We want to add a long-armed arc welding robot to the range: six axes, on its own pedestal, with the torch cable led through the arm so it stops snagging on fixtures. Our dealers sell to small fabrication shops that weld frames and trailers, and they do the installing and servicing themselves. Plan on 400 a year. It should cost us no more than about €18,000 to build, without controller and welding source.

It carries 4 kg at the flange, shock sensor and torch included, and the wrist centre must get at least 1.8 m from the base's centre line. The three big axes need 170°/s, the next two 360°/s and the torch's own roll 500°/s. The base has to turn ±150° and the torch ±180°. Aim for ±0.1 mm repeatability, or 1.2 mm wire will wander off the seam. Welding current is 350 A at 60 % duty. Shops run from 0 to 45 °C, with spatter and grinding dust everywhere.

What it has to fit: the cell's floor frame has four M16 studs on a 376 mm square. Supply is three-phase 200 V, with 4.9 kW for the drives. The robot carries its own wire on a standard S 300 spool (300 mm across, up to 103 wide, bore 50.5 at least, 15 kg of wire). Dealers set robots down with a 500 kg hoist, so keep the whole thing, full spool included, under 450 kg and give them somewhere safe to hook on. Some robots sit in a dealer's store for a year without power, and they mustn't need zeroing again when they come out.

## Design

**What 4 kg costs at the shoulder**

The payload is small; the arm that carries it isn't. A torch that leans back toward the robot puts the wrist further out than the seam, so I go past the 1.8 m asked. The shoulder stands 185 mm ahead of the base axis, the lower arm is 760 long, and the forearm is 1,042 long and 210 above the elbow axis: 185 + 760 + √(1,042² + 210²) = 2,008 mm.

With arm and torch stretched level I estimate 60 kg of lower arm, 34 of elbow, 12 of forearm, 5 of wrist, 5 of cables and the 4 kg of tool. J2 then holds (60 × 0.35 + 34 × 0.8 + 12 × 1.35 + 5 × 1.97 + 5 × 0.8 + 4 × 2.17) × 9.81 = 850 N m. A 2 kW motor of 9.5 N m on a 121:1 cycloidal reducer gives 9.5 × 121 × 0.85 ≈ 975. That margin decides where things go.

- **Elbow motor.** It could sit at the shoulder and work through a parallel link. With its reducer that saves (6.7 + 6.3) × 0.76 × 9.81 = 97 N m, but link, crank and bearings give part of it back and take room behind the arm. J2 copes without it, so I put the motor on the elbow axis.
- **Wire spool.** On the elbow, next to the feeder, its 15.7 kg would add about 120 N m and use up the margin. It goes on the turret, on an axle of 50 mm. Only the 3.9 kg feeder rides on the elbow, which keeps the torch cable short.

Base, turret and lower arm are ductile iron, for stiffness where the weight has little lever. From the elbow outward the castings are aluminium A356, since iron would weigh 2.7 times as much at the long end.

At 400 a year, sand casting fits. Die-casting tools wouldn't pay back, and welded arms would need jigs and stress relief before the same machining. The shapes follow from it: 1.2° of draft on drawn walls and 3 mm of stock on most machined faces. The beam parts on its cover face and the neck through its axis. Turret and elbow housing have no single parting and need core packages, which makes them the dear castings. The brackets and most covers are laser-cut sheet or plate.

**Cables that turn with the base**

Power, signals, welding cable and gas hose must pass J1, so its 1.5 kW motor stands beside the axis. Gears of 26 and 86 teeth drive a hollow 36:1 reducer, 119:1 in all. Its bearings carry the robot: they allow 3,920 N m, and I estimate 3,150 at J2's peak torque.

A loop of cable round the base would need a wide housing. I let the four cables twist as a straight bundle on the axis instead. Robot cable bears 360° a metre, so ±150° needs 417 mm of free length. I give the axis ±170° and the bundle 490 mm, which makes 347° a metre. The upper cleat stands inside the turret. The lower one hangs 200 mm below the base's mounting face, so the cables loop inside the pedestal. That sets the pedestal's height of 285: the loop reaches 280 down. The foot plate takes the four M16 studs.

**A wrist with a hole in it**

The torch cable is 28 mm thick. It passes J4 through a liner with 51 clear, beside a 12 mm sleeve with the J5 and J6 leads. Ahead of that, a closed hollow wrist with nested shafts and bevel gears would hide it completely, but needs more gears and bearings than the price allows. I use a beam on one side only. The cable arches beside it and drops through the flange, whose bore is 40.

J4 has a 150 W motor, gears of 4:1 and a hollow 17:1 reducer. J5's flat 150 W motor lies at the beam's root, and a toothed belt runs 340 mm to a hollow 80:1 strain wave gear. With the torch level J5 holds about (5 × 0.15 + 4 × 0.35) × 9.81 = 21 N m, and gets 0.48 × 80 × 0.68 = 26. The J6 lead takes J5's 270° in a flat coil of one and a half turns, then goes through the gear in an acetal tube.

J6's motor stands behind the ring. Play in its last mesh would swing the bent torch, so the wheel is split into two halves, pushed apart by springs with 5.3 N m; the torch's own offset gives about 4 × 9.81 × 0.075 = 2.9. One crossed roller bearing, clamped on the faces of both rings, carries the flange.

The gears are hobbed and case-hardened, with bores and faces ground. The J6 gears' flanks stay as hardened, since the springs take up their play. Those of J1 and J4 are ground too, with teeth 0.05 thin: left as hardened they would have to be 0.08 thin, and the robot would miss its repeatability.

**Live wire, dirty air**

The wire is at welding voltage back to the spool. The feeder therefore stands on a 4 mm laminate plate with sleeved bolts, and the shock sensor on a 6 mm laminate spacer with a ceramic dowel. The torch's conductor is copper tube, 14 by 10, or 75 mm²; 350 A at 60 % is 271 A effective, 3.6 A/mm². O-rings and lip seals shut the grease rooms of J1 to J4, a lip seal shuts the flange, and the leads leave the castings through grommets.

**Putting it together and looking after it**

The J1 reducer is built into its own case, with its gear wheel, and screwed under the turret. With the turret upside down, base, guide tube and cable hanger follow, and the cables are drawn through. Then all of it is turned over and lowered onto the pedestal, loop first, and the J1 motor goes in from above. Lower arm, elbow, neck, beam and wrist follow outward. Dealers reach connectors, belt and battery behind screwed covers, and a two-pin gauge finds each axis's zero.

For lifting, the spool holder comes off and the arm is folded. Two M12 eyes stay on the turret, and a third is screwed in for the lift. I estimate 185 kg on the worst one, where 240 is allowed.

**Against the brief**

- Reach: met, 2,008 mm where 1,800 is asked.
- Payload: met on estimated masses, holding still: J2 at 850 of 975 N m, J3 at 200 of 412, J5 at 21 of 26, J4 at about 23 of 26 with beam and torch out to the same side, J6 at 2.9 of 12. The castings must be weighed.
- Speeds: J1 195°/s, J2 and J3 200, J4 and J5 420, J6 600. J1 to J3 need 4,033 rpm at most of motors good for 5,000; J4 and J5 need 5,600 at most of 6,000. Met for J1 and J3, whose lift takes 200 × 2.97 / 0.85 = 0.7 kW of its 1. Lifting at full stretch at the 170°/s asked, J2 draws 850 × 2.97 / 0.85 = 3 kW from a 2 kW motor, and J4 and J5 also pass their rating. The motors bear that only for short moves: their torque at speed and their heat over a welding cycle have to be worked out, then tested, and any that falls short must give way to a stronger one. J6 is to be tested too: it asks 5,000 rpm of its gearmotor, whose limit the maker must confirm.
- Turning: met, ±170° of ±150° asked at the base and ±205° of ±180° at the torch. With J4 and J6 both at their ends the torch cable twists by 360° in about 1.2 m; its life is to be tested.
- Repeatability: not shown. The gears' play alone stays within ±0.1 mm, but the reducers' own lost motion and J5's belt aren't in this sum; they have to be added from the makers' data, and the whole tested. The J1 gears have 0.1 mm of play at a radius of 64.5; over 36:1 and 2,008 mm that leaves the wrist 0.09 mm free. The J4 gears free the torch's tip by another 0.1 / 90 / 17 × 530 = 0.03, and the J6 gearhead's 3 arcmin, halved by the gears after it, by 0.05. Together that is 0.17 mm, or ±0.085. With unground flanks, and 0.16 mm of play in either pair, it would be 0.25 mm, or ±0.125.
- 350 A: to be tested on the torch.
- 0 to 45 °C, spatter and dust: to be tested.
- Supply: the motors' rated outputs add up to 4,900 W at 200 V, all that is allowed, so with losses they pass it if all run at rating. What they draw over a cycle and in peaks has to be worked out and tested; if it is too much, I must ask you for a larger supply.
- Floor frame and spool: met. The foot plate's holes lie on the 376 mm square, and the 50 mm axle takes the 50.5 bore, with room for 300 across and 103 wide.
- Torch cable through the arm: met at J4 and at the flange, missed along the beam, where it lies in the open and can still snag. A closed hollow wrist would cure that but costs more, and whether J2's spare 125 N m can carry its extra weight must be checked: would you pay for it, or accept the open stretch?
- Mass: 390 kg estimated with the full spool, under the 450 allowed: met.
- Hooking on: not yet shown safe. By estimate the worst eye bears 185 of 240 kg, but that rating needs a fully seated collar, and the third eye's, 30 mm across, overhangs its 22 mm pad. The pad must be widened and the bracket under the right-hand eye worked out, then both proved by a test lift.
- A year in store: met on paper; 2 Ah at 0.12 mA lasts 1.9 years.
- Cost: not costed; quotes must be set against the €18,000 before release. Sand castings, the one-sided wrist and bought motors and reducers serve it; ground flanks add to it, and so will stronger J2 stops.

Two trade-offs remain. The cable loop clears the floor by 5 mm, and the arm can't be set down without its pedestal or a trestle. The J1 stop plate bends if it is hit at full speed, and is then replaced.

One danger must go before release: the J2 buffers hold the drive's peak torque and a slow overrun, not a runaway at full speed, which could strike someone. J2 needs stops, and castings behind them, that catch the loaded arm at full speed. That need is missed: the energy to be caught, the stops' stroke and force, and the walls that bear it have to be worked out. The model doesn't have these stops yet. Whether the J3 buffers catch the loaded forearm at full speed must be worked out too.

design.py (build123d, millimetres) builds the pieces and their assembly, and ends with product, the parts list, where each made piece names the folder of its shop programs. Its other words: bodies: what moves as one, the first standing still; joins: how the copies of a body hold; joints: a tree, each at 0 in the pose drawn; stops: copies that meet at the end of a range; couples: gears, screws, belts and cables; cables: drawn only; order: each copy with the way it comes from, and how far; show: about six seconds of the product at work; stands: false if it is held, hung or bolted down; mounted: what a wall, door or bench holds; yearly: how many are made in a year; spec: the ratings, loads, sizes and flows of such a product; drives: what moves each axis; tools: tool points with their payload; unit: two parts of one bought reducer or screw; tolerances: datums, sizes and fits that matter, by piece. Part 1 of 7:

FILE: design.py
"""Six-axis arc welding robot with a long arm and a through-arm torch cable, on its pedestal.

Each link has a frame of its own: X forward, Y to the robot's left, Z up with all axes at zero.
Castings and their covers are drawn in that frame, round pieces and bought units about their own Z.
A side ("+Y") and a level (15) name a plane; a point on it is the two other coordinates, in order.
"""

import math
from bisect import bisect
from collections import namedtuple
from functools import cache

from build123d import *


# ---------------------------------------------------------------- axes
PEDESTAL_H = 285
J2 = (185, 525)  # x, z on the turret
ARM_L = 760
J4_Z = 210
FOREARM_L = 1042
WRIST_L = 216
POSE = (0, -56, 38, 0, 0, -15)  # from: lower arm upright, forearm level, torch down
RANGES = ((-170, 170), (-100, 155), (-160, 85), (-155, 155), (-225, 45), (-205, 205))
SPEEDS = (195, 200, 200, 420, 420, 600)

STOCK = 3  # on the machined faces of castings
ZERO_PIN = {1: 6, 2: 6, 3: 6, 4: 4, 5: 4, 6: 4}  # each axis has a reamed hole on both its links, which a two-pin gauge enters only at zero
DRAFT = 1.2  # degrees, on walls that a pattern is drawn along
SKIM = 0.4  # on cover faces that are ground flat
LEAD_IN = 0.5
PLATE_BREAK, HOLE_BREAK, CAST_BREAK, BREAK_TIP = 0.5, 0.5, 1, 0.5  # chamfers on cut edges that a hand meets, the third wide enough for a cast wall's scatter; the cutter's point runs so far outside
FIT, WIDE_FIT = 0.04, 0.1  # come off the shaft; the second on wide spigots
PRESS, PIN_PRESS = 0.1, 0.02  # the first on acetal, which shrinks out of its seat in the cold; the second on ground pins
PITCH = {3: 0.5, 4: 0.7, 5: 0.8, 6: 1, 8: 1.25, 10: 1.5, 12: 1.75, 16: 2}
TAP_DRILL = {3: 2.5, 4: 3.3, 5: 4.2, 6: 5, 8: 6.8, 10: 8.5, 12: 10.2, 16: 14}
CLEARANCE = {3: 3.4, 4: 4.5, 5: 5.5, 6: 6.6, 8: 9, 10: 11, 12: 13.5, 16: 18}
HEAD = {3: 5.5, 4: 7, 5: 8.5, 6: 10, 8: 13, 10: 16, 12: 18, 16: 24}
SPOT_FACE = {3: 6.5, 4: 8, 5: 10, 6: 11, 8: 15, 10: 18, 12: 20, 16: 30}
KEY = {3: 2.5, 4: 3, 5: 4, 6: 5, 8: 6, 10: 8, 12: 10, 16: 14}
DRILL_POINT, JIG_POINT = 140, 118


def polar(r, angle, centre=(0, 0)):
    return (centre[0] + r * math.cos(math.radians(angle)), centre[1] + r * math.sin(math.radians(angle)))


def ring(d, count, first=0, centre=(0, 0)):
    return [polar(d / 2, first + 360 * k / count, centre) for k in range(count)]


def grid(us, vs):
    return [(u, v) for u in us for v in vs]


def rectangle(u0, u1, v0, v1, r=0):
    return [(u0, v0, r), (u1, v0, r), (u1, v1, r), (u0, v1, r)]


def square(size, r=0, centre=(0, 0)):
    return rectangle(centre[0] - size / 2, centre[0] + size / 2, centre[1] - size / 2, centre[1] + size / 2, r)


# Screws: the heads look toward side and bear at seat; the thread begins at joint.
Screws = namedtuple("Screws", "size length side seat joint points kind", defaults=["ISO4762"])

# ---------------------------------------------------------------- bought drives
Motor = namedtuple("Motor", "side body cap_d length flange pilot_d pilot_h circle screw shaft_d shoulder shaft_l rotor_d rotor_l")
MOTOR_1 = Motor(100, 128, 76, 168, 10, 95, 3, 115, 8, 19, 25, 40, 54, 60)
MOTOR_2 = Motor(130, 158, 84, 218, 12, 110, 6, 145, 8, 22, 15, 55, 72, 66)
MOTOR_3 = Motor(130, 128, 112, 166, 12, 110, 6, 145, 8, 22, 15, 55, 72, 40)
MOTOR_4 = Motor(60, 96, 58, 132, 7, 50, 3, 70, 5, 11, 18, 31, 28, 24)
MOTOR_5 = Motor(60, 52, 54, 72, 8, 50, 3, 70, 4, 8, 5, 22, 36, 16)
MOTOR_6 = Motor(40, 96, 38, 118, 10, 26, 2, 34, 4, 13, 15, 28, 20, 30)

# A reducer's output face is its z = 0, and it reaches back to -length.
Reducer = namedtuple("Reducer", "output_d pilot_d pilot_h body_d front back flange_d spigot_d length bore")
REDUCER_1 = Reducer(176, 100, 4, 214, 32, 52, 250, 214, 70, 60)
REDUCER_2 = Reducer(186, 100, 4, 204, 37, 57, 244, 190, 92, 0)
REDUCER_3 = Reducer(116, 60, 4, 134, 30, 45, 160, 128, 63, 0)
REDUCER_4 = Reducer(168, 110, 4, 186, 6, 20, 216, 186, 40, 62)
REDUCER_5 = Reducer(56, 30, 3, 62, 26, 46, 80, 50, 54, 19)
CYCLOID_1, CYCLOID_2, CYCLOID_3, CYCLOID_4, STRAIN_WAVE_5, PLANETARY_6 = 36, 121, 121, 17, 80, 25
INPUT_FLANGE = (96, 82, 70)  # of both hollow reducers: outside, screw circle, pilot
INPUT_WEB = 8  # of the J2 and J3 input gears, under the screw that holds them on their motors

Gear = namedtuple("Gear", "module teeth width bore")
PINION_1, WHEEL_1 = Gear(1.5, 26, 16, MOTOR_1.shaft_d), Gear(1.5, 86, 14, INPUT_FLANGE[2])
PINION_4, WHEEL_4 = Gear(1.5, 30, 14, MOTOR_4.shaft_d), Gear(1.5, 120, 12, INPUT_FLANGE[2])
PINION_6, WHEEL_6 = Gear(1, 50, 14, MOTOR_6.shaft_d), Gear(1, 100, 7.5, 50)
SCISSOR_6 = WHEEL_6._replace(width=4.4, bore=56)  # sprung against the J6 wheel, so that the pair grips the pinion's teeth without play
BACKLASH = {1: 0.05, 1.5: 0.05}  # by module, on each gear. The flanks of module 1 stay as hardened; those of 1.5 are ground after it, which spares J1 and J4 the play for what the quench moves them
KEYWAY = {8: (2, 1), 11: (4, 1.8), 13: (5, 2.3), 19: (6, 2.8), 22: (6, 2.8), 25: (3, 1.4), 50: (4, 1.8)}  # DIN 6885: width, depth in the hub; the hollow shafts of 25 and 50 take small keys
BELT_PITCH, BELT_W, PULLEY_TEETH, BELT_SPAN = 5, 8, (24, 24), 340

# O-rings (bore, cord) shut the grease rooms of J1 to J4 at reducer case, output face, motor and guide tube
CASE_RINGS = {1: (REDUCER_1.spigot_d, 2), 2: (198, 2), 3: (132, 2), 4: (189, 2)}
OUTPUT_RINGS = {1: (110, 2), 2: (110, 2), 3: (68, 2)}
MOTOR_RINGS = {1: (MOTOR_1.pilot_d, 1.5), 2: (MOTOR_2.pilot_d, 2), 3: (MOTOR_3.pilot_d, 2), 4: (MOTOR_4.pilot_d, 1.5)}
TUBE_RINGS, TUBE_RING_Z = {1: (52.5, 2), 4: (58.5, 2)}, 6  # from the tube's flange


def centres(a, b):
    return a.module * (a.teeth + b.teeth) / 2


# ---------------------------------------------------------------- pedestal
PLATE_T = 20
TOP_PLATE, FOOT_PLATE = 380, 425
COLUMN, COLUMN_T, COLUMN_R = 260, 10, 25
RIB_W, RIB_H, RIB_T = 150, 55, 6
PEDESTAL_HOLE = 230  # reaches the J1 reducer's screws
COLUMN_H = PEDESTAL_H - 2 * PLATE_T
ANCHORS, ANCHOR_L = grid((-188, 188), (-188, 188)), 52  # M16 studs of the floor frame

# ---------------------------------------------------------------- base
BASE_PLATE, BASE_PLATE_H, BASE_R, BASE_H, BASE_WALL = 360, 28, 193, 160, 11
DECK = (50, 70)
PLUG_BOX = (-335, 100, 8, 146)  # rear face, half width, bottom, top
FOOT_SCREWS = Screws(16, 45, "+Z", BASE_PLATE_H - STOCK, 0, grid((-150, 150), (-150, 150)))
FOOT_DOWELS, FOOT_DOWEL = [(165, -115), (-165, 115)], (12, 30)  # a round and a diamond pin locate the base on its pedestal
DIAMOND_SHANK = (6, 9)  # DIN 6321, form C
J1_OUTPUT_SCREWS = Screws(12, 40, "-Z", DECK[0], DECK[1], ring(140, 8, 22.5))
TUBE_1 = (56, 48, 86, 5, 158, 56)  # outside, inside, flange, its thickness, length, seat
TUBE_1_Z, HANGER_T = DECK[0] - TUBE_1[3], 4  # the cleat hanger sits on a spigot under the tube's flange, and shares its screws
TUBE_1_SCREWS = Screws(5, 16, "-Z", TUBE_1_Z - HANGER_T, DECK[0], ring(72, 4, 45))
DRAINS = ring(280, 4, 45)  # in the deck; they also take the fixture's screws
DRAIN_OUTLET, BASE_ZERO_Z = (60, 71, 8), 138  # angle, z, diameter
PLUG_PLATE_T = 3
PLUG_PLATE_SCREWS = Screws(5, 12, "-X", PLUG_BOX[0] - PLUG_PLATE_T, PLUG_BOX[0], grid((-91, 91), (28, 77, 126)))
# MIL-DTL-5015 panel sockets. Power and signal differ in shell and insert, so that their plugs can't be swapped
Shell = namedtuple("Shell", "hole flange pitch screw thread")
SHELL_28, SHELL_32 = Shell(42, 50.8, 39.7, 3, 44.5), Shell(48, 57.2, 44.5, 4, 50.8)
POWER_AT, SIGNAL_AT, WELDING_AT, GAS_UNION = (-52, 102), (54, 102), (0, 47), (62, 40)
SOCKETS = ((SHELL_32, POWER_AT), (SHELL_28, SIGNAL_AT), (SHELL_28, WELDING_AT))
SOCKET_SCREWS, POWER_SCREWS = (Screws(shell.screw, 8, "-X", PLUG_PLATE_SCREWS.seat - 4, PLUG_PLATE_SCREWS.seat, [p[:2] for kind, at in SOCKETS if kind is shell for p in square(shell.pitch, 0, at)])
                               for shell in (SHELL_28, SHELL_32))
LUG_T, LUG_L = 1, 18
BASE_EARTH = Screws(5, 10, "-X", -200 - LUG_T, -200, [(-30, 112)])
# Old grease leaves the J1 reducer on its output side, through a way drilled in the deck
GREASE_WAY_Z, GREASE_LINK = 58, (44, 6)  # the link up to the reducer: radius, diameter
J1_DRAIN_PLUG, DRAIN_WELL = Screws(10, 10, "+Y", 134, 134, [(0, GREASE_WAY_Z)], "ISO4026"), 14  # the plug sits in a well, which keeps the way short
# The turret's lug meets the nose of a plate on the plug box just past J1's range. At full speed the nose bends by some 30 degrees, which takes up the arm's 800 J at 40 kN.
# The plate lies in the open, and is then renewed with its four screws
STOP_SEAT, STOP_T, STOP_ROOF = PLUG_BOX[3] + 1, 15, 20
STOP_BODY, STOP_NOSE, STOP_CUSHION = (-316, -250, 36), (-200, 16), (28, 3)  # x from and to, half width; tip, half width; length, thickness
STOP_SCREWS = Screws(12, 30, "+Z", STOP_SEAT + STOP_T, STOP_SEAT, grid((-302, -264), (-22, 22)))
# Four cables pass J1 in a plastic liner. A cleat under the deck relieves their sockets, and keeps them off the pedestal's edge
CLEAT, CLEAT_PITCH, LINER_1 = (24, 86, 30), 72, 44  # length, width, height; screws apart; the liner's bore
POWER_D, SIGNAL_D, WELD_CABLE_D, HOSE_D = 14, 12, 17, 6
CLEAT_LANES = {POWER_D: -21, WELD_CABLE_D: -3, SIGNAL_D: 14, HOSE_D: 26}
BASE_CLEAT = (-156, DECK[0] + 4)  # x, the deck's underside
BASE_CLEAT_SCREWS = Screws(5, 40, "-Z", BASE_CLEAT[1] - CLEAT[2], BASE_CLEAT[1], grid(BASE_CLEAT[:1], (-CLEAT_PITCH / 2, CLEAT_PITCH / 2)))
# J1 twists them as a straight bundle between two cleats on its axis: one high in the turret, the other on a hanger that reaches into the pedestal
BUNDLE = {POWER_D: (-2, -11), WELD_CABLE_D: (11, 1), SIGNAL_D: (-8, 8), HOSE_D: (4, 13)}
TWIST_TOP, TWIST_L, DROP_R = 290, 490, 52  # the free run between the grips; the bend down into the pedestal
TWIST_FOOT = TWIST_TOP - TWIST_L
BUNDLE_CLEAT, BUNDLE_HOLE, BUNDLE_EARS = (52, 12, 4, 8), 46, ring(62, 2)  # body, its thickness, the spigot on either face, radius of the ears
HANGER_W, HANGER_WEB, HANGER_HOLE = 80, 45, TUBE_1[0] + 0.3  # the liner runs on through this hole, inside the tube's spigot
HANGER_CLEAT_SCREWS = Screws(5, 20, "-Z", TWIST_FOOT - HANGER_T - BUNDLE_CLEAT[1], TWIST_FOOT - HANGER_T, BUNDLE_EARS)

# ---------------------------------------------------------------- J1 gear case
CASE_FOOT, CASE_FLANGE, CASE_CEILING, CASE_TOP = DECK[1] + REDUCER_1.back, (165, 183), 176, 194
CASE_HUB_D, CASE_D, CASE_PILOT = 256, 344, 296
MOTOR_1_AT = (0, centres(PINION_1, WHEEL_1))
WHEEL_1_Z = 154
SEAL_1 = (TUBE_1[0], 72, 8)
J1_CASE_SCREWS = Screws(10, 40, "-Z", DECK[1] + REDUCER_1.front, CASE_FOOT, ring(233, 14))
GEAR_CASE_SCREWS = Screws(10, 35, "-Z", *CASE_FLANGE, ring(320, 12, 15))
J1_MOTOR_SCREWS = Screws(8, 20, "+Z", CASE_TOP + MOTOR_1.flange, CASE_TOP, ring(MOTOR_1.circle, 4, 45, MOTOR_1_AT))
J1_WHEEL_SCREWS = Screws(5, 20, "+Z", WHEEL_1_Z + WHEEL_1.width, WHEEL_1_Z, ring(INPUT_FLANGE[1], 6))
J1_PLUGS = Screws(10, 10, "+Z", CASE_TOP, CASE_TOP, [polar(88, a) for a in (168, -90, -18)], "ISO4026")
CLEAT_WAY, CLEAT_Z = 205, TWIST_TOP + BUNDLE_CLEAT[2]  # of the stand under the turret's cleat: its heading from the axis, its top
STAND_T, STAND_W, STAND_WEB, STAND_TOE = 3, 60, 48, 134  # sheet, width; web and toe from the axis


def off_axis(out, across):
    return polar(across, CLEAT_WAY + 90, polar(out, CLEAT_WAY))


STAND_SCREWS = Screws(6, 12, "+Z", CASE_TOP + STAND_T, CASE_TOP, [off_axis(STAND_TOE - 12, s * 20) for s in (-1, 1)])
TURRET_CLEAT_SCREWS = Screws(5, 20, "+Z", CLEAT_Z + BUNDLE_CLEAT[1], CLEAT_Z, BUNDLE_EARS)

# ---------------------------------------------------------------- turret
RIM_R, RIM = 215, (164, 198)
DOME_R, DOME_H, TURRET_WALL = 192, 285, 9
HOUSE = [(-196, -110, 6), (75, -110, 6), (75, 144, 10), (-196, 144, 104)]
LID_LOW, LID_HIGH, LID_SLOPE, LID_T = 345, 392, (-82, -35), 2
LID_SCREWS = [Screws(5, 12, "+Z", z + LID_T, z, points) for z, points in ((LID_HIGH, [(25, -101), (65, 120)]), (LID_LOW, [(-183, -57), (-183, 40)]))]
HOUSE_FRONT, LID_LEDGE = 55, (48, 10)  # inside; the ledge that the lid's front edge lies on: x, thickness
# x front, y of its end, x of the facet's end, y left, x rear at each height of the column
COLUMN_ROWS = [(196, 188, 48, 132, 132, 20), (300, 242, 44, 160, 128, 20), (400, 286, 36, 205, 94, 50), (470, 310, 12, 262, 44, 66), (525, 319, -8, 296, 16, 72)]
SHOULDER_R, SHOULDER_Y, SCOOP_R = 137, (-85, 19), 114
MOTOR_2_Y = 15
CABLE_BOX_Y, CABLE_BOX_TOP, COVER_T = -217, 345, 3
CABLE_BOX = [(-228, 200, 8), (122, 200, 8), (122, 272, 15), (-25, CABLE_BOX_TOP, 15), (-150, CABLE_BOX_TOP, 15), (-228, 322, 10)]
CABLE_BOX_SCREWS = Screws(5, 12, "-Y", CABLE_BOX_Y - COVER_T, CABLE_BOX_Y, [(-217, 211), (-50, 211), (111, 211), (111, 265), (-33, 334), (-217, 312)])
HARNESS_D, GLAND_AT, GLAND_TILT = 32, (58, -182, 335), 35  # the harness leans outward, clear of the lower arm
GLAND, GLAND_HOLE = (74, 8, 48, 16), 46  # a split gland grips it at the turret and at the elbow: flange, its thickness, collar, height
GLAND_SCREWS = Screws(5, 16, "+Z", GLAND[1], 0, ring(62, 4, 45))
TURRET_GLAND = Pos(GLAND_AT) * Rot(GLAND_TILT, 0, 0)
BUFFER_D, BUFFER_H = 36, 15
REAR_BUFFER, FRONT_BUFFER = ((-186, -160), 332), ((-160, 238), 194)
# The robot is lifted on three legs, without its spool holder, folded to J2 -100, J3 85 and J4 155. Its weight then hangs between and below the eyes, 185 kg on one at most.
# The third eye is screwed into the J2 zero pad for that, and taken out again
EYE_LEFT, EYE_RIGHT, EYE = ((-98, 166), 338), (-90, -250), (12, 20.5)  # the thread of DIN 580 M12: 240 kg on a slanting leg
LIFT_X, LIFT_Y, LIFT_DROP, LIFT_T = (-125, -55), (-172, -277), 62, 5
LIFT_CHEEK, LIFT_R = (-257, 30, 22.5), 7.5  # where its turned-up cheeks end, the rear and the front one's height, which leaves the rear buffer its stroke; inner radius of the bends
LIFT_SCREWS = Screws(8, 16, "+Z", CABLE_BOX_TOP + LIFT_T, CABLE_BOX_TOP, grid((-100, -80), (-207,)), "ISO7380")
J2_OUTPUT_Y = SHOULDER_Y[0] - REDUCER_2.back
J2_CASE_SCREWS = Screws(12, 40, "-Y", J2_OUTPUT_Y + REDUCER_2.front, SHOULDER_Y[0], ring(224, 12, 15, J2))
J2_MOTOR_SCREWS = Screws(8, 25, "+Y", MOTOR_2_Y + MOTOR_2.flange, MOTOR_2_Y, ring(MOTOR_2.circle, 4, 45, J2))
J2_PLUGS = Screws(10, 10, "+Y", SHOULDER_Y[1], SHOULDER_Y[1], [polar(84, a, J2) for a in (0, 90, 180)], "ISO4026")
BARREL_PLUGS = Screws(10, 10, "-X", 65, 65, grid((-8,), (J2[1] - 52, J2[1] + 52)), "ISO4026")
BARREL_HOLES = (-66, (0, 55))  # for the user's fittings, on its front: y, angles
HOUSE_PAD, HOUSE_PAD_X, HOUSE_PAD_HOLES = rectangle(-64, 52, 296, 338, 5), -212, grid((-51, 37), (314,))
COLUMN_BOSS = ((182, 380), 112)  # place, top
RIM_LUG = [(-203, 25, 4), (-140, 130, 4), (-165, 150, 6), (-208, 100, 30), (-222, 25, 6)]
RIM_LUG_HOLES, RIM_LUG_TOP = (139.3, 222.9, grid((14,), (181, 208))), (-198, 92)  # in its face: angle, radius, places across and up; in its top
RIM_PAD_X, RIM_ZERO_Z = (RIM_R - 12, RIM_R + 9), 175
STOP_LUG = (11, STOP_SEAT + 2)  # under that pad: half width, underside
J2_PAD_H, J2_ZERO = SHOULDER_R + 14, (14, -71, -100)  # over the axis; the holes' half pitch, y on the turret and on the arm
# Motor power and signals have a connector block each, side by side. The leads are plugged on its back, and the arm harness on its face, by a hood with a side entry
BLOCK, HOOD_H, TAIL_D = (28, 22), 30, 10  # width, height; the harness ends in a tail for each hood
SMALL_BLOCK = (16, 10)
JUNCTION = Screws(5, 12, "-Y", -156, -152, [(x, z) for z in (252, 286) for x in (-144, -66)])
BATTERY_BOX = (51.5, -190, -105, 238, 318, 1.5)  # depth, y from and to, z from and to, sheet
BATTERY_BOX_SCREWS = Screws(4, 60, "-X", CABLE_BOX[0][0] - BATTERY_BOX[0], CABLE_BOX[0][0], [(-181, 285), (-114, 247)])
BOARD, BOARD_AT, BOARD_LIFT = (58, 34, 1.6), (-153, 259), 6
BOARD_HOLES, BOARD_INLET, BOARD_OUTLET = grid((-25, 25), (0,)), (-10, -11), (12, 3)
BATTERY_AT = (-141, 298)
BATTERY_SCREWS = Screws(3, 10, "-X", CABLE_BOX[0][0] - 2, CABLE_BOX[0][0], grid((BATTERY_AT[0] - 28, BATTERY_AT[0] + 28), (BATTERY_AT[1],)))
BOARD_SCREWS = Screws(3, 16, "-X", CABLE_BOX[0][0] - BOARD_LIFT - BOARD[2], CABLE_BOX[0][0], [(BOARD_AT[0] + u, BOARD_AT[1] + v) for u, v in BOARD_HOLES])
J2_LEAD_HOLE = (20, 372)
BATTERY_HOLE, WELD_HOLE, GAS_HOLE = (-141, 282), (-124, 225), (-146, 225)

# ---------------------------------------------------------------- wire spool
POST, POST_T, POST_X, POST_Y, POST_Z = (60, 40), 4, -36, 162, (290, 630)
POST_SCREWS = Screws(10, 25, "+Y", POST_Y + POST_T, POST_Y, grid((POST_X,), (306, 348)))
SPOOL_AT, PAN_Y = (POST_X, 592), POST_Y + POST[1]
PAN_R, PAN_H, PAN_T = 170, 32, 1.2
SPOOL_D, SPOOL_W, SPOOL_BORE = 300, 103, 50.5  # EN ISO 544, S 300: the widest spool, with the narrowest bore
AXLE_COLLAR = (76, 12)
SPOOL_COVER_H, SPOOL_COVER_T = 176, 2
BRAKE_WASHER_T, BRAKE_SPRING = 3, (3, 57, 22, 36)  # spring: wire, outside, fitted and free length; 36 N keep the spool from running on
OUTLET_T, OUTLET_X, OUTLET_DROP = 6, POST_X - 175, 122  # the wire leaves the coil's underside, in line with its conduit
OUTLET_AT = (PAN_Y + PAN_T + AXLE_COLLAR[1] + SPOOL_W / 2, SPOOL_AT[1] - OUTLET_DROP)
WIRE_SLOT = (44, 98, 130)  # in the cover: width, top, angle on the pan
OUTLET_BUSH = (18, 30, 3.5, 6.4)  # outside, collar, its thickness, length: two of them keep the live wire's coupling off its bracket
AXLE_SCREW = Screws(12, 65, "-Y", POST_Y - OUTLET_T, PAN_Y + PAN_T, [SPOOL_AT], "ISO4017")

# ---------------------------------------------------------------- lower arm
HUB_Y, HUB_SEAT, HUB_RECESS, ARM_PARTING = (-87, -183), -165, 92, -130
ARM_IN, ARM_OUT, ARM_WALL, ARM_WEB = -121, -218, 7, -177
# z, x rear, x front, y outside, y inside, corner
ARM_ROWS = [(0, -100, 100, -180, -112, 12), (90, -104, 88, -194, -115, 12), (185, -106, 68, ARM_OUT, ARM_IN, 12), (370, -110, 63, ARM_OUT, ARM_IN, 12),
            (585, -101, 63, ARM_OUT, ARM_IN, 12), (635, -96, 72, -206, ARM_IN, 12), (690, -92, 87, -182, -112, 12), (760, -95, 95, -163, -104, 12)]
HEAD_R, HEAD_Y, HEAD_SEAT, HEAD_RECESS = 100, (-82, -166), -143, 66
STOP_PADS, STOP_PAD = [(-14, 200), (34, 595)], (50, 62)  # for stop blocks that narrow the range
STOP_PAD_HOLES = [p[:2] for centre in ((-14, 190), (34, 602)) for p in square(20, 0, centre)]
FIXTURE_HOLES = [(3, 220), (33, 220), (-19, 560), (24, 574)]
ARM_CHANNEL = [(-78, 40, 10), (80, 40, 10), (50, 180, 60), (48, 600, 60), (58, 740, 10), (-60, 740, 10), (-86, 600, 60), (-86, 180, 60)]
ARM_PRINTS = [((18, 220), 44), ((0, 375), 56), ((2.5, 567), 56)]
HEAD_PAD, HEAD_ZERO = (-113, -138, -108, ARM_L + 2, ARM_L + 62), (-123, ARM_L + 16)  # face, y from and to, z from and to
REAR_PAD, REAR_HOLES, HUB_HOLE = (-113, -208, 291, 350), [(-162, 490), (-138, 490)], (24, -115)  # the pad: face, y of its end, z from and to
ARM_COVER = rectangle(-90, 54, 184, 582, 8)
ARM_COVER_Y = ARM_OUT + 2
ARM_BOSS = 13  # under the cover's screws, no thicker than the walls that feed them
ARM_COVER_SCREWS = Screws(5, 12, "-Y", ARM_COVER_Y - COVER_T, ARM_COVER_Y, grid((-79, 41), (196, 385, 570)))
J2_OUTPUT_SCREWS = Screws(12, 40, "-Y", HUB_SEAT, J2_OUTPUT_Y, [polar(77, group + 18 * k) for group in (30, 150, 270) for k in range(-2, 3)])
HUB_PLUG = Screws(10, 10, "-Y", HUB_SEAT, HUB_SEAT, [polar(42, -45)], "ISO4026")
HEAD_PLUG = Screws(10, 10, "-Y", HEAD_SEAT, HEAD_SEAT, [(21, ARM_L)], "ISO4026")  # old grease leaves the J3 reducer here
CLAMP = (26, 16, 66, 20, 1.5, 52)  # inside width and height, length over the feet, breadth, sheet, screws apart; 1 lower than its cable
ARM_CLAMPS = [(-20, 235), (-20, 565)]
ARM_CLAMP_SCREWS = Screws(5, 8, "-Y", ARM_COVER_SCREWS.seat - CLAMP[4], ARM_COVER_SCREWS.seat, [(x + s * CLAMP[5] / 2, z) for x, z in ARM_CLAMPS for s in (-1, 1)])
BOX_CLAMPS = [((-130, 250), -105), ((-10, 262), -55)]  # place, slant
BOX_CLAMP_SCREWS = Screws(5, 8, "-Y", CABLE_BOX_SCREWS.seat - CLAMP[4], CABLE_BOX_SCREWS.seat,
                          [polar(s * CLAMP[5] / 2, a, c) for c, a in BOX_CLAMPS for s in (-1, 1)])
CLINCH_HOLE = 6.4
HARNESS_CLAMP, HARNESS_CLAMPS = (HARNESS_D + 1, HARNESS_D - 1, 78, 24, 1.5, 64), grid((-17,), (250, 500))  # under the arm's cover
HARNESS_CLAMP_SCREWS = Screws(5, 8, "-Y", ARM_WEB - HARNESS_CLAMP[4], ARM_WEB, [(x + s * HARNESS_CLAMP[5] / 2, z) for x, z in HARNESS_CLAMPS for s in (-1, 1)])
ARM_EARTH = Screws(5, 8, "-Y", ARM_WEB - LUG_T, ARM_WEB, [(24, 330)])

# ---------------------------------------------------------------- elbow
ELBOW_R, ELBOW_Y, SKIRT_R = 103, (-80, 48), 91
J3_OUTPUT_Y = ELBOW_Y[0] - REDUCER_3.back
J4_AT = (0, J4_Z)
MOTOR_4_AT = polar(centres(PINION_4, WHEEL_4), -30, J4_AT)
BARREL_R, BARREL_X, LOBE_R = 111, (118, 180), 48
ELBOW_REAR, ELBOW_SIDE, ELBOW_LEFT, ELBOW_TOP, ELBOW_WALL = 15, -112, 54, 322, 7
SIDE_BOX = [(ELBOW_REAR, 148, 8), (108, 118, 8), (112, 84, 6), (176, 84, 6), (176, ELBOW_TOP, 8), (ELBOW_REAR, ELBOW_TOP, 8)]
ELBOW_ROOM = [(-96, 134, 10), (ELBOW_LEFT, 134, 10), (ELBOW_LEFT, ELBOW_TOP - 4, 55), (-96, ELBOW_TOP - 4, 10)]  # y, z of its outside
CORNER_X, CORNER_POCKET = (124, 162), [(ELBOW_SIDE - 30, 258), (-99, 258, 6), (-69, 296, 6), (-69, 312, 6), (ELBOW_SIDE - 30, 312)]  # cores out the side box over the J4 barrel, under the cover
ELBOW_INLET = (81, 193)  # of the harness, in the cover; so far ahead that the lower arm clears its gland through the rear buffer's stroke
ELBOW_GLAND_SCREWS = GLAND_SCREWS._replace(side="-Y", seat=ELBOW_SIDE - COVER_T - GLAND[1], joint=ELBOW_SIDE - COVER_T, points=[(ELBOW_INLET[0] + u, ELBOW_INLET[1] + v) for u, v in GLAND_SCREWS.points])
ELBOW_CLAMP = ((74, 272), 20)  # of welding cable and hose, on the cover: place, slant; it aims them over the elbow's top
ELBOW_CLAMP_SCREWS = Screws(5, 8, "-Y", ELBOW_SIDE - COVER_T - CLAMP[4], ELBOW_SIDE - COVER_T, [polar(s * CLAMP[5] / 2, ELBOW_CLAMP[1], ELBOW_CLAMP[0]) for s in (-1, 1)])
ELBOW_JUNCTION = Screws(5, 12, "-Y", -48, -44, grid((86, 57), (233, 293)))
# The J5 and J6 leads share a sleeve. It is clipped on a post in the elbow and on two bridges in the neck's duct, and twists between them.
# The first clip aims it into the J4 tube, so that the free run bends on nine diameters or more
SLEEVE_CLIP, SLEEVE_POST = (12, 13, 10, 1.2), (-7, (72, 246))  # sleeve, its distance from the screw, breadth, strip; top, place
SLEEVE_SLANT, SLEEVE_BEND = 25, 115  # of that clip, down from the J4 axis; the radius on which the sleeve levels out
SLEEVE_SAG = (364, -33, -34)  # in the neck, beside the torch cable; this slack lets the sleeve wind round that cable at the ends of J4's range
POST_D, POST_RIB = 11, 14  # a rib along the wall feeds the post from the gear wall
POST_CLIP_SCREW = Screws(4, 8, "-Y", SLEEVE_POST[0] - SLEEVE_CLIP[3], SLEEVE_POST[0], [SLEEVE_POST[1]])
# A buffer meets a rib inside the lower arm one degree past each end of J3's range
J3_BUFFER, J3_RIB_T, J3_RIB_Y = (30, 16), 16, -86
J3_BUFFERS = [("-Z", 84, (146, -97)), ("-X", ELBOW_REAR, (-97, 170))]
ELBOW_PAD, ELBOW_ZERO = (-ELBOW_R - 8, rectangle(-47, -3, -29, 1, 4)), grid((-38, -12), (-14,))
DRUM_BOSSES = [("X", (-72, 29)), ("Z", (27, -72))]
BARREL_ZERO_X = 166
J4_OUTPUT_X = BARREL_X[1] + REDUCER_4.back
WHEEL_4_X = BARREL_X[0] + MOTOR_4.shoulder + 1
TUBE_4 = (60, 54, 90, 4, 92, REDUCER_4.bore)  # outside, inside, flange, its thickness, length, seat
SEAL_4, GEAR_WALL = (TUBE_4[0], 75, 8), (114, 127)
J3_OUTPUT_SCREWS = Screws(10, 35, "-Y", HEAD_SEAT, J3_OUTPUT_Y, ring(94, 9, 90, (0, ARM_L)))
J3_CASE_SCREWS = Screws(6, 30, "-Y", J3_OUTPUT_Y + REDUCER_3.front, ELBOW_Y[0], ring(147, 16))
J3_MOTOR_SCREWS = Screws(8, 25, "+Y", MOTOR_3.flange, 0, ring(MOTOR_3.circle, 4, 45))
J4_CASE_SCREWS = Screws(6, 25, "+X", J4_OUTPUT_X - REDUCER_4.front, BARREL_X[1], ring(202, 8, 22.5, J4_AT))
J4_MOTOR_SCREWS = Screws(5, 16, "-X", BARREL_X[0] - MOTOR_4.flange, BARREL_X[0], ring(MOTOR_4.circle, 4, 45, MOTOR_4_AT))
J4_WHEEL_SCREWS = Screws(5, 20, "-X", WHEEL_4_X, WHEEL_4_X + WHEEL_4.width, ring(INPUT_FLANGE[1], 6, 0, J4_AT))
J3_PLUGS = Screws(10, 10, "+Y", 0, 0, ring(160, 2), "ISO4026")
J4_PLUG = Screws(10, 10, "+X", BARREL_X[1], BARREL_X[1], [polar(128, -30, J4_AT)], "ISO4026")
J4_VENT = Screws(10, 10, "-X", BARREL_X[0] - STOCK, BARREL_X[0] - STOCK, [polar(85, 30, J4_AT)], "ISO4026")
ELBOW_COVER_SCREWS = Screws(5, 10, "-Y", ELBOW_SIDE - COVER_T, ELBOW_SIDE, [(24, 312), (104, 312), (167, 312), (24, 156), (104, 130), (167, 96)], "ISO7380")
ELBOW_EDGE_SCREWS = Screws(4, 8, "-Y", ELBOW_SIDE - COVER_T, ELBOW_SIDE, grid((154, 168), (196,)), "ISO7380")
J3_LEAD_HOLE, J4_LEAD_HOLE = (72, 108), (58, 228)
SHELF_Z, SHELF_X, SHELF_Y, SHELF_TOP, SHELF_T = 134, -215, (-55, 50), 268, 6
SHELF_SCREWS = Screws(6, 16, "-X", ELBOW_REAR - SHELF_T, ELBOW_REAR, grid((-40, 34), (165, 255)))
FEEDER_X = -125
FEEDER_PLATE_T, FEEDER_FOOT, FEEDER_SLEEVE = 4, rectangle(-85, 85, -52, 40, 5), (13, 22, 3, 11)  # the live feeder stands on laminate, and its bolts in sleeves
FEEDER_Z = SHELF_Z + SHELF_T + FEEDER_PLATE_T
FEEDER_BOLTS = Screws(10, 40, "+Z", FEEDER_Z + 6 + FEEDER_SLEEVE[2] + 2, SHELF_Z, grid((FEEDER_X - 70, FEEDER_X + 70), (-38,)), "ISO4017")

# ---------------------------------------------------------------- forearm
NECK_R, NECK_WALL, NECK_END, NECK_FLANGE = 62, 6, 628, (83, 14)
DUCT_Y, DUCT = -64, rectangle(322, 606, -31, 31, 6)
THIN_COVER_T = 2
LUGS = [polar(74, a) for a in (60, 120, 240, 300)]
BEAM_PILOT = 112
BEAM_DOWEL_AT, BEAM_DOWEL = polar(62.5, 60), (5, 12)
NECK_PAD, NECK_PAD_HOLES = (-78, rectangle(J4_OUTPUT_X + 4, 252, -20, 20, 4)), grid((224, 242), (-11, 11))
BEAM_OUT, BEAM_IN, BEAM_BULGE, BEAM_WALL = -148, -68, -41, 6
BEAM_END_R = 50
BEAM_RIM, BEAM_BOSS = (11, 8), (11, 15)  # a rim under the covers joins their screws' bosses, and feeds them from the risers: width or diameter, depth
BEAM_TIP = [(FOREARM_L + BEAM_END_R, -BEAM_END_R - 2, BEAM_END_R), (FOREARM_L + BEAM_END_R, BEAM_END_R, BEAM_END_R)]
BEAM = [(NECK_END + 4, -75, 10), (724, -75, 30), (790, -38, 60), *BEAM_TIP, (780, 67, 300), (NECK_END + 4, 68, 10)]
BEAM_ROOT, COVER_SPLIT = NECK_END + 10, 926  # the inside of the root wall; where the covers meet
MOTOR_COVER_END = 765
CAP_H, CAP_WALL = 19, 4
MOTOR_5_AT, MOTOR_5_Y, MOTOR_PLATE_T = (FOREARM_L - BELT_SPAN, 0), -122, 4
BELT_Y = -138
WRIST_Y = (-66, -40)
J5_SEAT = WRIST_Y[0] - REDUCER_5.front
# The J6 lead takes J5's turn in a flat coil in the end cap, like a clock spring. A plastic tube keeps it off the wave generator, and the tube's flange off the pulley.
# A split rubber sleeve grips it in the tube, so that the straight run turns with the wrist and doesn't twist
TUBE_5 = (18, 15, 70, 2, 93.5)  # outside, inside, flange, its thickness, length
LEAD_D, LEAD_GRIP, COIL_ROOM_R = 5, (-136, 12), 38  # the grip: where it begins, length
SLIM_PLUG = (12, 9, 20)  # at both ends of that lead, and on the J6 motor's own; it passes the tube
BRIDGE_Y, BRIDGE_W, BRIDGE_T, BRIDGES = (-47, -40), 10, 5, grid((530, 566), (-8,))  # thinner than the wall that feeds them, but for a boss at the screw
BRIDGE_SCREWS = Screws(4, 8, "-Y", BRIDGE_Y[0] - SLEEVE_CLIP[3], BRIDGE_Y[0], BRIDGES)
LEAD_Y_IN, LEAD_Z, BLISTER = -39, (-10, 10), (668, -30, 20)  # the leads enter the beam from the neck's bore, under a blister: its end, inner side, half height
J4_OUTPUT_SCREWS = Screws(6, 25, "+X", J4_OUTPUT_X + NECK_FLANGE[1], J4_OUTPUT_X, ring(150, 8, 22.5))
TUBE_4_SCREWS = Screws(4, 10, "+X", J4_OUTPUT_X + REDUCER_4.pilot_h + TUBE_4[3], J4_OUTPUT_X + REDUCER_4.pilot_h, ring(78, 4, 45))
DUCT_SCREWS = Screws(4, 8, "-Y", DUCT_Y - THIN_COVER_T, DUCT_Y, grid((332, 464, 596), (-24, 24)))
BEAM_SCREWS = Screws(8, 30, "-X", NECK_END - 16, NECK_END, LUGS)
BEAM_COVER_SCREWS = Screws(4, 12, "-Y", BEAM_OUT - COVER_T - THIN_COVER_T, BEAM_OUT, [(642, 58), (642, -65), (755, 57), (752, -48)])
ACCESS_SCREWS = Screws(4, 12, "-Y", BEAM_OUT - COVER_T - THIN_COVER_T, BEAM_OUT, [(818, -31), (915, -35), (915, 51), (818, 56)])
CAP_SCREWS = Screws(4, 16, "-Y", BEAM_OUT - 8, BEAM_OUT, [(975, 47), (975, -38), (FOREARM_L + 45, 0)])
J5_CASE_SCREWS = Screws(3, 30, "-Y", WRIST_Y[0] - REDUCER_5.back, J5_SEAT, ring(72, 12, 15, (FOREARM_L, 0)))
J5_MOTOR_SCREWS = Screws(4, 10, "-Y", MOTOR_5_Y - MOTOR_PLATE_T, MOTOR_5_Y, ring(MOTOR_5.circle, 4, 45, MOTOR_5_AT))
MOTOR_PLATE_SCREWS = Screws(5, 12, "-Y", MOTOR_5_Y - MOTOR_PLATE_T, MOTOR_5_Y, grid((MOTOR_5_AT[0] - 22, MOTOR_5_AT[0] + 22), (-42, 42)))
CAP_CLIP_SCREWS = Screws(4, 6, "-Y", BEAM_OUT - CAP_H, BEAM_OUT - CAP_H, grid((972,), (-8, 15)), "ISO7380")  # for the user's cable clip
# The J6 lead is plugged behind the access plate, and clipped on two posts that keep it off the belt
LEAD_CLIP, LEAD_POSTS = (LEAD_D, 9, 8, 1.2), [(-86, (775, 27)), (BEAM_OUT, (980, -3))]  # lead, its distance from the screw, breadth, strip; top, place
LEAD_CLIP_SCREWS = [Screws(4, 8, "-Y", y - LEAD_CLIP[3], y, [p]) for y, p in LEAD_POSTS]
BEAM_JUNCTION = Screws(4, 10, "-Y", -88, -84, grid((860,), (-15, 23)))
J5_ZERO_Y = (-82, -53)  # on the beam and on the wrist

# ---------------------------------------------------------------- wrist and torch
WRIST_R, WRIST_FLOOR, WRIST_COVER_T = 47, -54, 8
RING_R, RING_Z, GEAR_COVER_T = 62, (-204, -168), 6
MOTOR_6_AT = (-centres(PINION_6, WHEEL_6), 0)
TONGUE_Y, TONGUE_TOP, WRIST_PARTING = (-70, -RING_R), -146, -62
HOUSING_SCREWS = Screws(5, 16, "-Y", *TONGUE_Y, grid((-37, 37), (-177, -195)))
HOUSING_DOWELS, HOUSING_DOWEL = grid((0,), (-177, -195)), (5, 12)
TOWER, TOWER_TOP = rectangle(-110, -41, -40, 40, 10), -150
HOOD, HOOD_TOP, HOOD_WALL, HOOD_FLANGE = 60, -43, 3.5, 5  # its size at the root, from where the draft narrows it
GEAR_ROOM, GEAR_CEILING, PINION_CEILING = 106, -180, -178
# One crossed roller bearing, preloaded by its maker, carries the flange. Both rings are clamped on their faces, so that it stays tight when the housing is warm
BEARING_6, BEARING_6_Z, BEARING_6_LIP = (WHEEL_6.bore, 66, 8), -176.5, 61  # its underside; the bore of shoulder and retainer
BEARING_6_TOP = BEARING_6_Z + BEARING_6[2]
RETAINER_D, RETAINER_T, RETAINER_NIP = 80, 3, 0.1  # the outer ring stands so far proud of the housing
RETAINER_SCREWS = Screws(3, 10, "+Z", BEARING_6_TOP + RETAINER_T, BEARING_6_TOP - RETAINER_NIP, ring(72.6, 8, 22.5))
SEAL_6 = (55, 63, 5)
SHAFT_BORE, FLANGE_D, FLANGE_T, NUT_H = 40, 92, 5, 7
WRIST_CHANNEL = rectangle(-30, 30, -150, 30, 28)
LEAD_EXIT, LEAD_Y, LEAD_NOTCH = -108, -46, (12, -50.5)  # the notch under the wrist cover: width, floor
WRIST_JUNCTION = Screws(3, 10, "+Y", WRIST_FLOOR + STOCK + 4, WRIST_FLOOR + STOCK, grid((-18, 18), (-60,)))
RING_PADS, PAD_HOLES = (0, 45), [(-6, -180), (6, -193)]  # angles; across, z
RING_BLOCK, RING_BLOCK_H, RING_BLOCK_HOLE = rectangle(46, 59, -12, 12, 3), 16, (52.5, RING_Z[1] + 9)  # for the user's fittings, like the two screws on the tower
TOWER_SCREWS = Screws(3, 6, "-X", TOWER[0][0] + 1, TOWER[0][0] + 1, grid((-26, 26), (-160,)), "ISO7380")
J5_OUTPUT_SCREWS = Screws(4, 20, "+Y", WRIST_FLOOR, WRIST_Y[0], ring(44, 8, 22.5))
WRIST_COVER_SCREWS = Screws(4, 10, "+Y", WRIST_Y[1] + 3, WRIST_Y[1], [(0, 39), (-38, -55), (38, -55), (-38, -130), (38, -130)])
J6_MOTOR_SCREWS = Screws(4, 16, "-Z", PINION_CEILING, RING_Z[1], ring(MOTOR_6.circle, 4, 45, MOTOR_6_AT))
HOOD_SCREWS = Screws(4, 12, "+Z", TOWER_TOP + HOOD_FLANGE, TOWER_TOP, grid((MOTOR_6_AT[0] - 20, MOTOR_6_AT[0] + 20), (-34, 34)))
GEAR_COVER_SCREWS = Screws(4, 12, "-Z", RING_Z[0] - GEAR_COVER_T, RING_Z[0], [polar(57.5, a) for a in range(-120, 121, 30) if a != -90] + grid((-100,), (-28, 28)))

SPACER_T, SPACER_PILOT, SENSOR_FLANGE, SLEEVE = 6, 3, 5.5, (6, 10, 3, 14)  # sleeve: outside, collar, its thickness, length
SENSOR_WASHER = (4.3, 9, 0.8)
SENSOR_SCREWS = Screws(4, 20, "-Z", -SPACER_T - SENSOR_FLANGE - SLEEVE[2] - SENSOR_WASHER[2], 0, ring(81, 6, 30))  # tightened to 2 N m, which the laminate bears
DOWEL_AT, DOWEL = (-40, 0), (6, 16)  # through flange and spacer into the sensor
SENSOR_L, TORCH_SOCKET = 115, 30
# The neck: a copper conductor in an insulating sleeve, inside a dead steel jacket. The jacket's collar is keyed in the sensor.
TORCH_BORE, TORCH_D, TORCH_SLEEVE_D, JACKET_D = 10, 14, 16, 19
TORCH_TAIL, SLEEVE_TAIL, JACKET_SHORT = 19, 3, 9  # conductor and sleeve stand out behind the collar; the jacket stops short of the tip holder
NECK_COLLAR, NECK_KEY = (28, 34, 3), (5, 2.5, 14)  # outside, flange, its thickness; the keyway's width, depth and length
TORCH_DROP, TORCH_BEND, TORCH_BEND_R, TORCH_RUN = 74, 45, 60, 66
TORCH_CABLE_D = 28

# ---------------------------------------------------------------- where leads leave the castings
# Each hole passes its lead's slim in-line plug; the split grommet goes in after it, and its barb springs out behind the wall.
# name: side, level, place, hole, cable, wall, casting
GROMMETS = {
    "J2 lead grommet": ("+Y", HOUSE[2][1], J2_LEAD_HOLE, 25, 12, TURRET_WALL - 1, "Turret"),
    "Welding cable grommet": ("-X", CABLE_BOX[0][0], WELD_HOLE, 22, WELD_CABLE_D, TURRET_WALL + 2, "Turret"),
    "Gas hose grommet": ("-X", CABLE_BOX[0][0], GAS_HOLE, 10, HOSE_D, TURRET_WALL + 2, "Turret"),
    "Battery lead grommet": ("-X", CABLE_BOX[0][0], BATTERY_HOLE, 8, 4, TURRET_WALL + 2, "Turret"),
    "J3 lead grommet": ("+Y", ELBOW_Y[1] - 2, J3_LEAD_HOLE, 22, 10, 12, "Elbow housing"),
    "J4 lead grommet": ("+Y", ELBOW_LEFT, J4_LEAD_HOLE, 16, 7, ELBOW_WALL, "Elbow housing"),
    "J5 lead grommet": ("-X", NECK_END - 4, (LEAD_Y_IN, LEAD_Z[0]), 14, 6, BEAM_ROOT - NECK_END + 4, "Beam"),
    "Beam grommet": ("-X", NECK_END - 4, (LEAD_Y_IN, LEAD_Z[1]), 14, LEAD_D, BEAM_ROOT - NECK_END + 4, "Beam"),
    "J6 lead grommet": ("-Y", 0.8 - HOOD / 2, (MOTOR_6_AT[0], LEAD_EXIT), 16, LEAD_D, HOOD_WALL, "Motor hood"),
}


# ================================================================ shapes
def way(side):
    return Vector([float(side[0] + "1") * (side[1] == axis) for axis in "XYZ"])


def sign(side):
    return 1 if side[0] == "+" else -1


def other(side):
    return "+-"[side[0] == "+"] + side[1]


def spot(side, level, point=(0, 0)):
    place = list(point[:2])
    place.insert("XYZ".index(side[-1]), level)
    return Vector(place)


def on(side, level, point=(0, 0), turn=0):
    """The place of a piece whose Z looks toward that side."""
    return Plane(spot(side, level, point), x_dir=(0, 1, 0) if side[1] == "X" else (1, 0, 0), z_dir=way(side)).location * Rot(0, 0, turn)


def wire(axis, level, corners):
    """A closed outline through corners (u, v), or (u, v, radius) where they are round."""
    points, turns = [spot(axis, level, c) for c in corners], []
    for k, corner in enumerate(corners):
        at, r = points[k], corner[2] if len(corner) > 2 else 0
        back, ahead = (points[k - 1] - at).normalized(), (points[(k + 1) % len(points)] - at).normalized()
        half = math.radians(back.get_angle(ahead)) / 2
        turns.append((at + back * (r / math.tan(half)), at + (back + ahead).normalized() * (r / math.sin(half) - r), at + ahead * (r / math.tan(half))) if r else (at, None, at))
    arcs = []
    for turn in turns:  # corners that carry on one circle make one arc
        if arcs and arcs[-1][1] is not None and turn[1] is not None and (arcs[-1][2] - turn[0]).length < 1e-6 and same_circle(arcs[-1], turn):
            arcs[-1] = (arcs[-1][0], turn[0], turn[2])
        else:
            arcs.append(turn)
    edges = []
    for (start, middle, end), following in zip(arcs, arcs[1:] + arcs[:1]):
        if middle is not None:
            edges.append(Edge.make_three_point_arc(start, middle, end))
        if (following[0] - end).length > 1e-6:
            edges.append(Edge.make_line(end, following[0]))
    return Wire(edges)


def same_circle(a, b):
    return (Edge.make_three_point_arc(*a).arc_center - Edge.make_three_point_arc(*b).arc_center).length < 1e-4


def hull(*circles):
    """Corners of the outline that wraps circles (u, v, r), given counterclockwise."""
    normals = [math.atan2(b[1] - a[1], b[0] - a[0]) - math.acos((a[2] - b[2]) / math.dist(a[:2], b[:2])) for a, b in zip(circles, circles[1:] + circles[:1])]
    corners = []
    for k, (u, v, r) in enumerate(circles):
        sweep = (normals[k] - normals[k - 1]) % math.tau
        parts = math.ceil(sweep / 2.2)
        corners += [(*polar(r / math.cos(sweep / parts / 2), math.degrees(normals[k - 1] + sweep * (n + 0.5) / parts), (u, v)), r) for n in range(parts)]
    return corners


def inset(corners, by, least=3):
    """A counterclockwise outline, moved inward."""
    moved = []
    for a, b, c in zip(corners[-1:] + corners[:-1], corners, corners[1:] + corners[:1]):
        before, after = (Vector(q[0] - p[0], q[1] - p[1]).normalized() for p, q in ((a, b), (b, c)))
        shift = Vector(-before.Y - after.Y, before.X + after.X) * (by / (1 + before.dot(after)))
        moved.append((b[0] + shift.X, b[1] + shift.Y, max(b[2] - math.copysign(1, before.cross(after).Z) * by, least)))
    return moved


def slab(axis, start, end, corners, edge=(0, 0)):
    """An outline extruded along an axis; edge: radii round its two ends."""
    solid = Solid.extrude(Face(wire(axis, start, corners)), spot(axis, end - start))
    for level, r in zip((start, end), edge):
        if r:
            solid = solid.fillet(r, solid.edges().filter_by_position(getattr(Axis, axis), level - 0.01, level + 0.01))
    return solid


def drawn(axis, root, end, corners, edge=0):
    """An outline extruded with draft: it narrows from its root to its end, whose edge is round."""
    solid, toward = slab(axis, root, end, corners), spot(axis, end - root).normalized()
    solid = solid.draft([face for face in solid.faces() if abs(face.normal_at().dot(toward)) < 0.5], Plane(spot(axis, root), z_dir=toward), DRAFT)
    return solid.fillet(edge, solid.edges().filter_by_position(getattr(Axis, axis), end - 0.01, end + 0.01)) if edge else solid


def lean(length):
    """What the draft takes off a wall so long."""
    return round(length * math.tan(math.radians(DRAFT)), 1)


def turned(axis, centre, profile):
    """A profile of (radius, level) or (radius, level, corner) revolved about an axis through centre."""
    flat = Face(wire("Y", 0, profile))
    return Solid.revolve(flat, 360, Axis.Z).transform_shape(Matrix(on("+" + axis, 0, centre).wrapped.Transformation()))


def rod(axis, start, end, d, centre=(0, 0)):
    return Solid.make_cylinder(d / 2, abs(end - start), Plane(on("+" + axis, min(start, end), centre)))


def cone(axis, root, end, d, centre=(0, 0)):
    """A round pad with draft."""
    return turned(axis, centre, [(0, root), (d / 2, root), (d / 2 - abs(end - root) * math.tan(math.radians(DRAFT)), end), (0, end)])


def boss(axis, root, top, d, centre, edge=3):
    return turned(axis, centre, [(0, root), (d / 2, root), (d / 2, top, edge), (0, top)])


def eased(rows, count):
    """Rows at even steps, on curves through the given ones that never overshoot them."""
    steps = [b[0] - a[0] for a, b in zip(rows, rows[1:])]
    rates = [[(v - u) / h for u, v in zip(a, b)] for a, b, h in zip(rows, rows[1:], steps)]
    slopes = [rates[0], *([2 * p * q / (p + q) if p * q > 0 else 0 for p, q in zip(a, b)] for a, b in zip(rates, rates[1:])), rates[-1]]
    for n in range(count):
        level = rows[0][0] + sum(steps) * n / (count - 1)
        k = min(bisect([row[0] for row in rows], level), len(steps)) - 1
        t, h = (level - rows[k][0]) / steps[k], steps[k]
        yield [(1 + 2 * t) * (1 - t) ** 2 * a + t * (1 - t) ** 2 * h * p + t * t * (3 - 2 * t) * b + t * t * (t - 1) * h * q
               for a, b, p, q in zip(rows[k], rows[k + 1], slopes[k], slopes[k + 1])]


def flowing(axis, rows, section, count=14, wall=0):
    """A smooth body through rows; section turns a row into an outline."""
    return Solid.make_loft([wire(axis, row[0], inset(section(*row[1:]), wall)) for row in eased(rows, count)])


def blend(builder, body, r):
    """Joins a body to the piece, with a fillet all round where they meet."""
    add(body)
    fillet(builder.edges(Select.NEW), r)


def cut(*tools):
    add(list(tools), mode=Mode.SUBTRACT)


# ================================================================ machined features
# Each is cut from the piece being built, and noted in CUTS, from which its programs are written.
CUTS = []


def note(kind, name, side, **sizes):
    CUTS.append(dict(kind=kind, name=name, side=side, **sizes))


def facing(name, side, level, corners, stock=STOCK):
    """A face that stands clear of all around it."""
    note("facing", name, side, level=level, corners=corners, stock=stock)
    cut(slab(side[1], level, level + sign(side) * (stock + 1), corners))


def pocket(name, side, level, corners, stock=STOCK, rim=math.inf):
    """A floor with walls about it; rim: how far in from them there is metal."""
    note("pocket", name, side, level=level, corners=corners, stock=stock, rim=rim)
    cut(slab(side[1], level, level + sign(side) * (stock + 1), corners))


def bore(name, side, top, floor, d, centre=(0, 0), cored=0, fit=False, entry=None):
    """A round recess; cored: the hole that is there before. A fit is H7, with a lead-in at top, or at entry on the far side."""
    note("bore", name, side, top=top, floor=floor, d=d, centre=centre, cored=cored, fit=fit)
    cut(rod(side[1], top, floor, d, centre))
    if fit:
        side, level = (side, top) if entry is None else (other(side), entry)
        note("mouth", name, side, level=level, d=d, centre=centre)
        cut(turned(side[1], centre, [(0, level - sign(side) * LEAD_IN), (d / 2, level - sign(side) * LEAD_IN), (d / 2 + LEAD_IN, level), (0, level)]))


def shoulder(name, side, top, floor, d, outside, centre=(0, 0), fit=False):
    """A round step, cut from outside in to d. A fit is a spigot with a lead-in."""
    note("shoulder", name, side, top=top, floor=floor, d=d, outside=outside, centre=centre, fit=fit)
    tip = [(d / 2 - LEAD_IN, top), (d / 2, top - sign(side) * LEAD_IN)] if fit else [(d / 2, top)]
    cut(turned(side[1], centre, [(d / 2, floor), (outside / 2, floor), (outside / 2, top), *tip]))


def broken(name, side, level, corners, by=CAST_BREAK, shut=True):
    """A chamfer round a face; if it isn't shut, the edge from the last corner to the first is left."""
    outline = [(u, v, r if corner[2] else 0) for (u, v, r), corner in zip(inset(corners, -BREAK_TIP), corners)]
    path, out, high = wire(side[1], level - sign(side) * (by + BREAK_TIP), outline).order_edges(), way(side), by + 4 * BREAK_TIP
    path = path if shut else path[:-1]
    note("edge", name, side, path=path)
    for edge in path:
        tip, across = edge @ 0, (edge % 0).cross(out)
        vee = Face(Wire.make_polygon([tip, tip + (out + across) * high, tip + (out - across) * high]))
        if edge.geom_type == GeomType.LINE:
            cut(Solid.extrude(vee, edge @ 1 - tip))
        else:
            cut(Solid.revolve(vee, math.degrees(edge.length / edge.radius), Axis(edge.arc_center, (tip - edge.arc_center).cross(edge % 0))))
    if not shut:
        cut(*(Solid.make_cone(0, high, high, Plane(end, z_dir=out)) for end in (path[0] @ 0, path[-1] @ 1)))
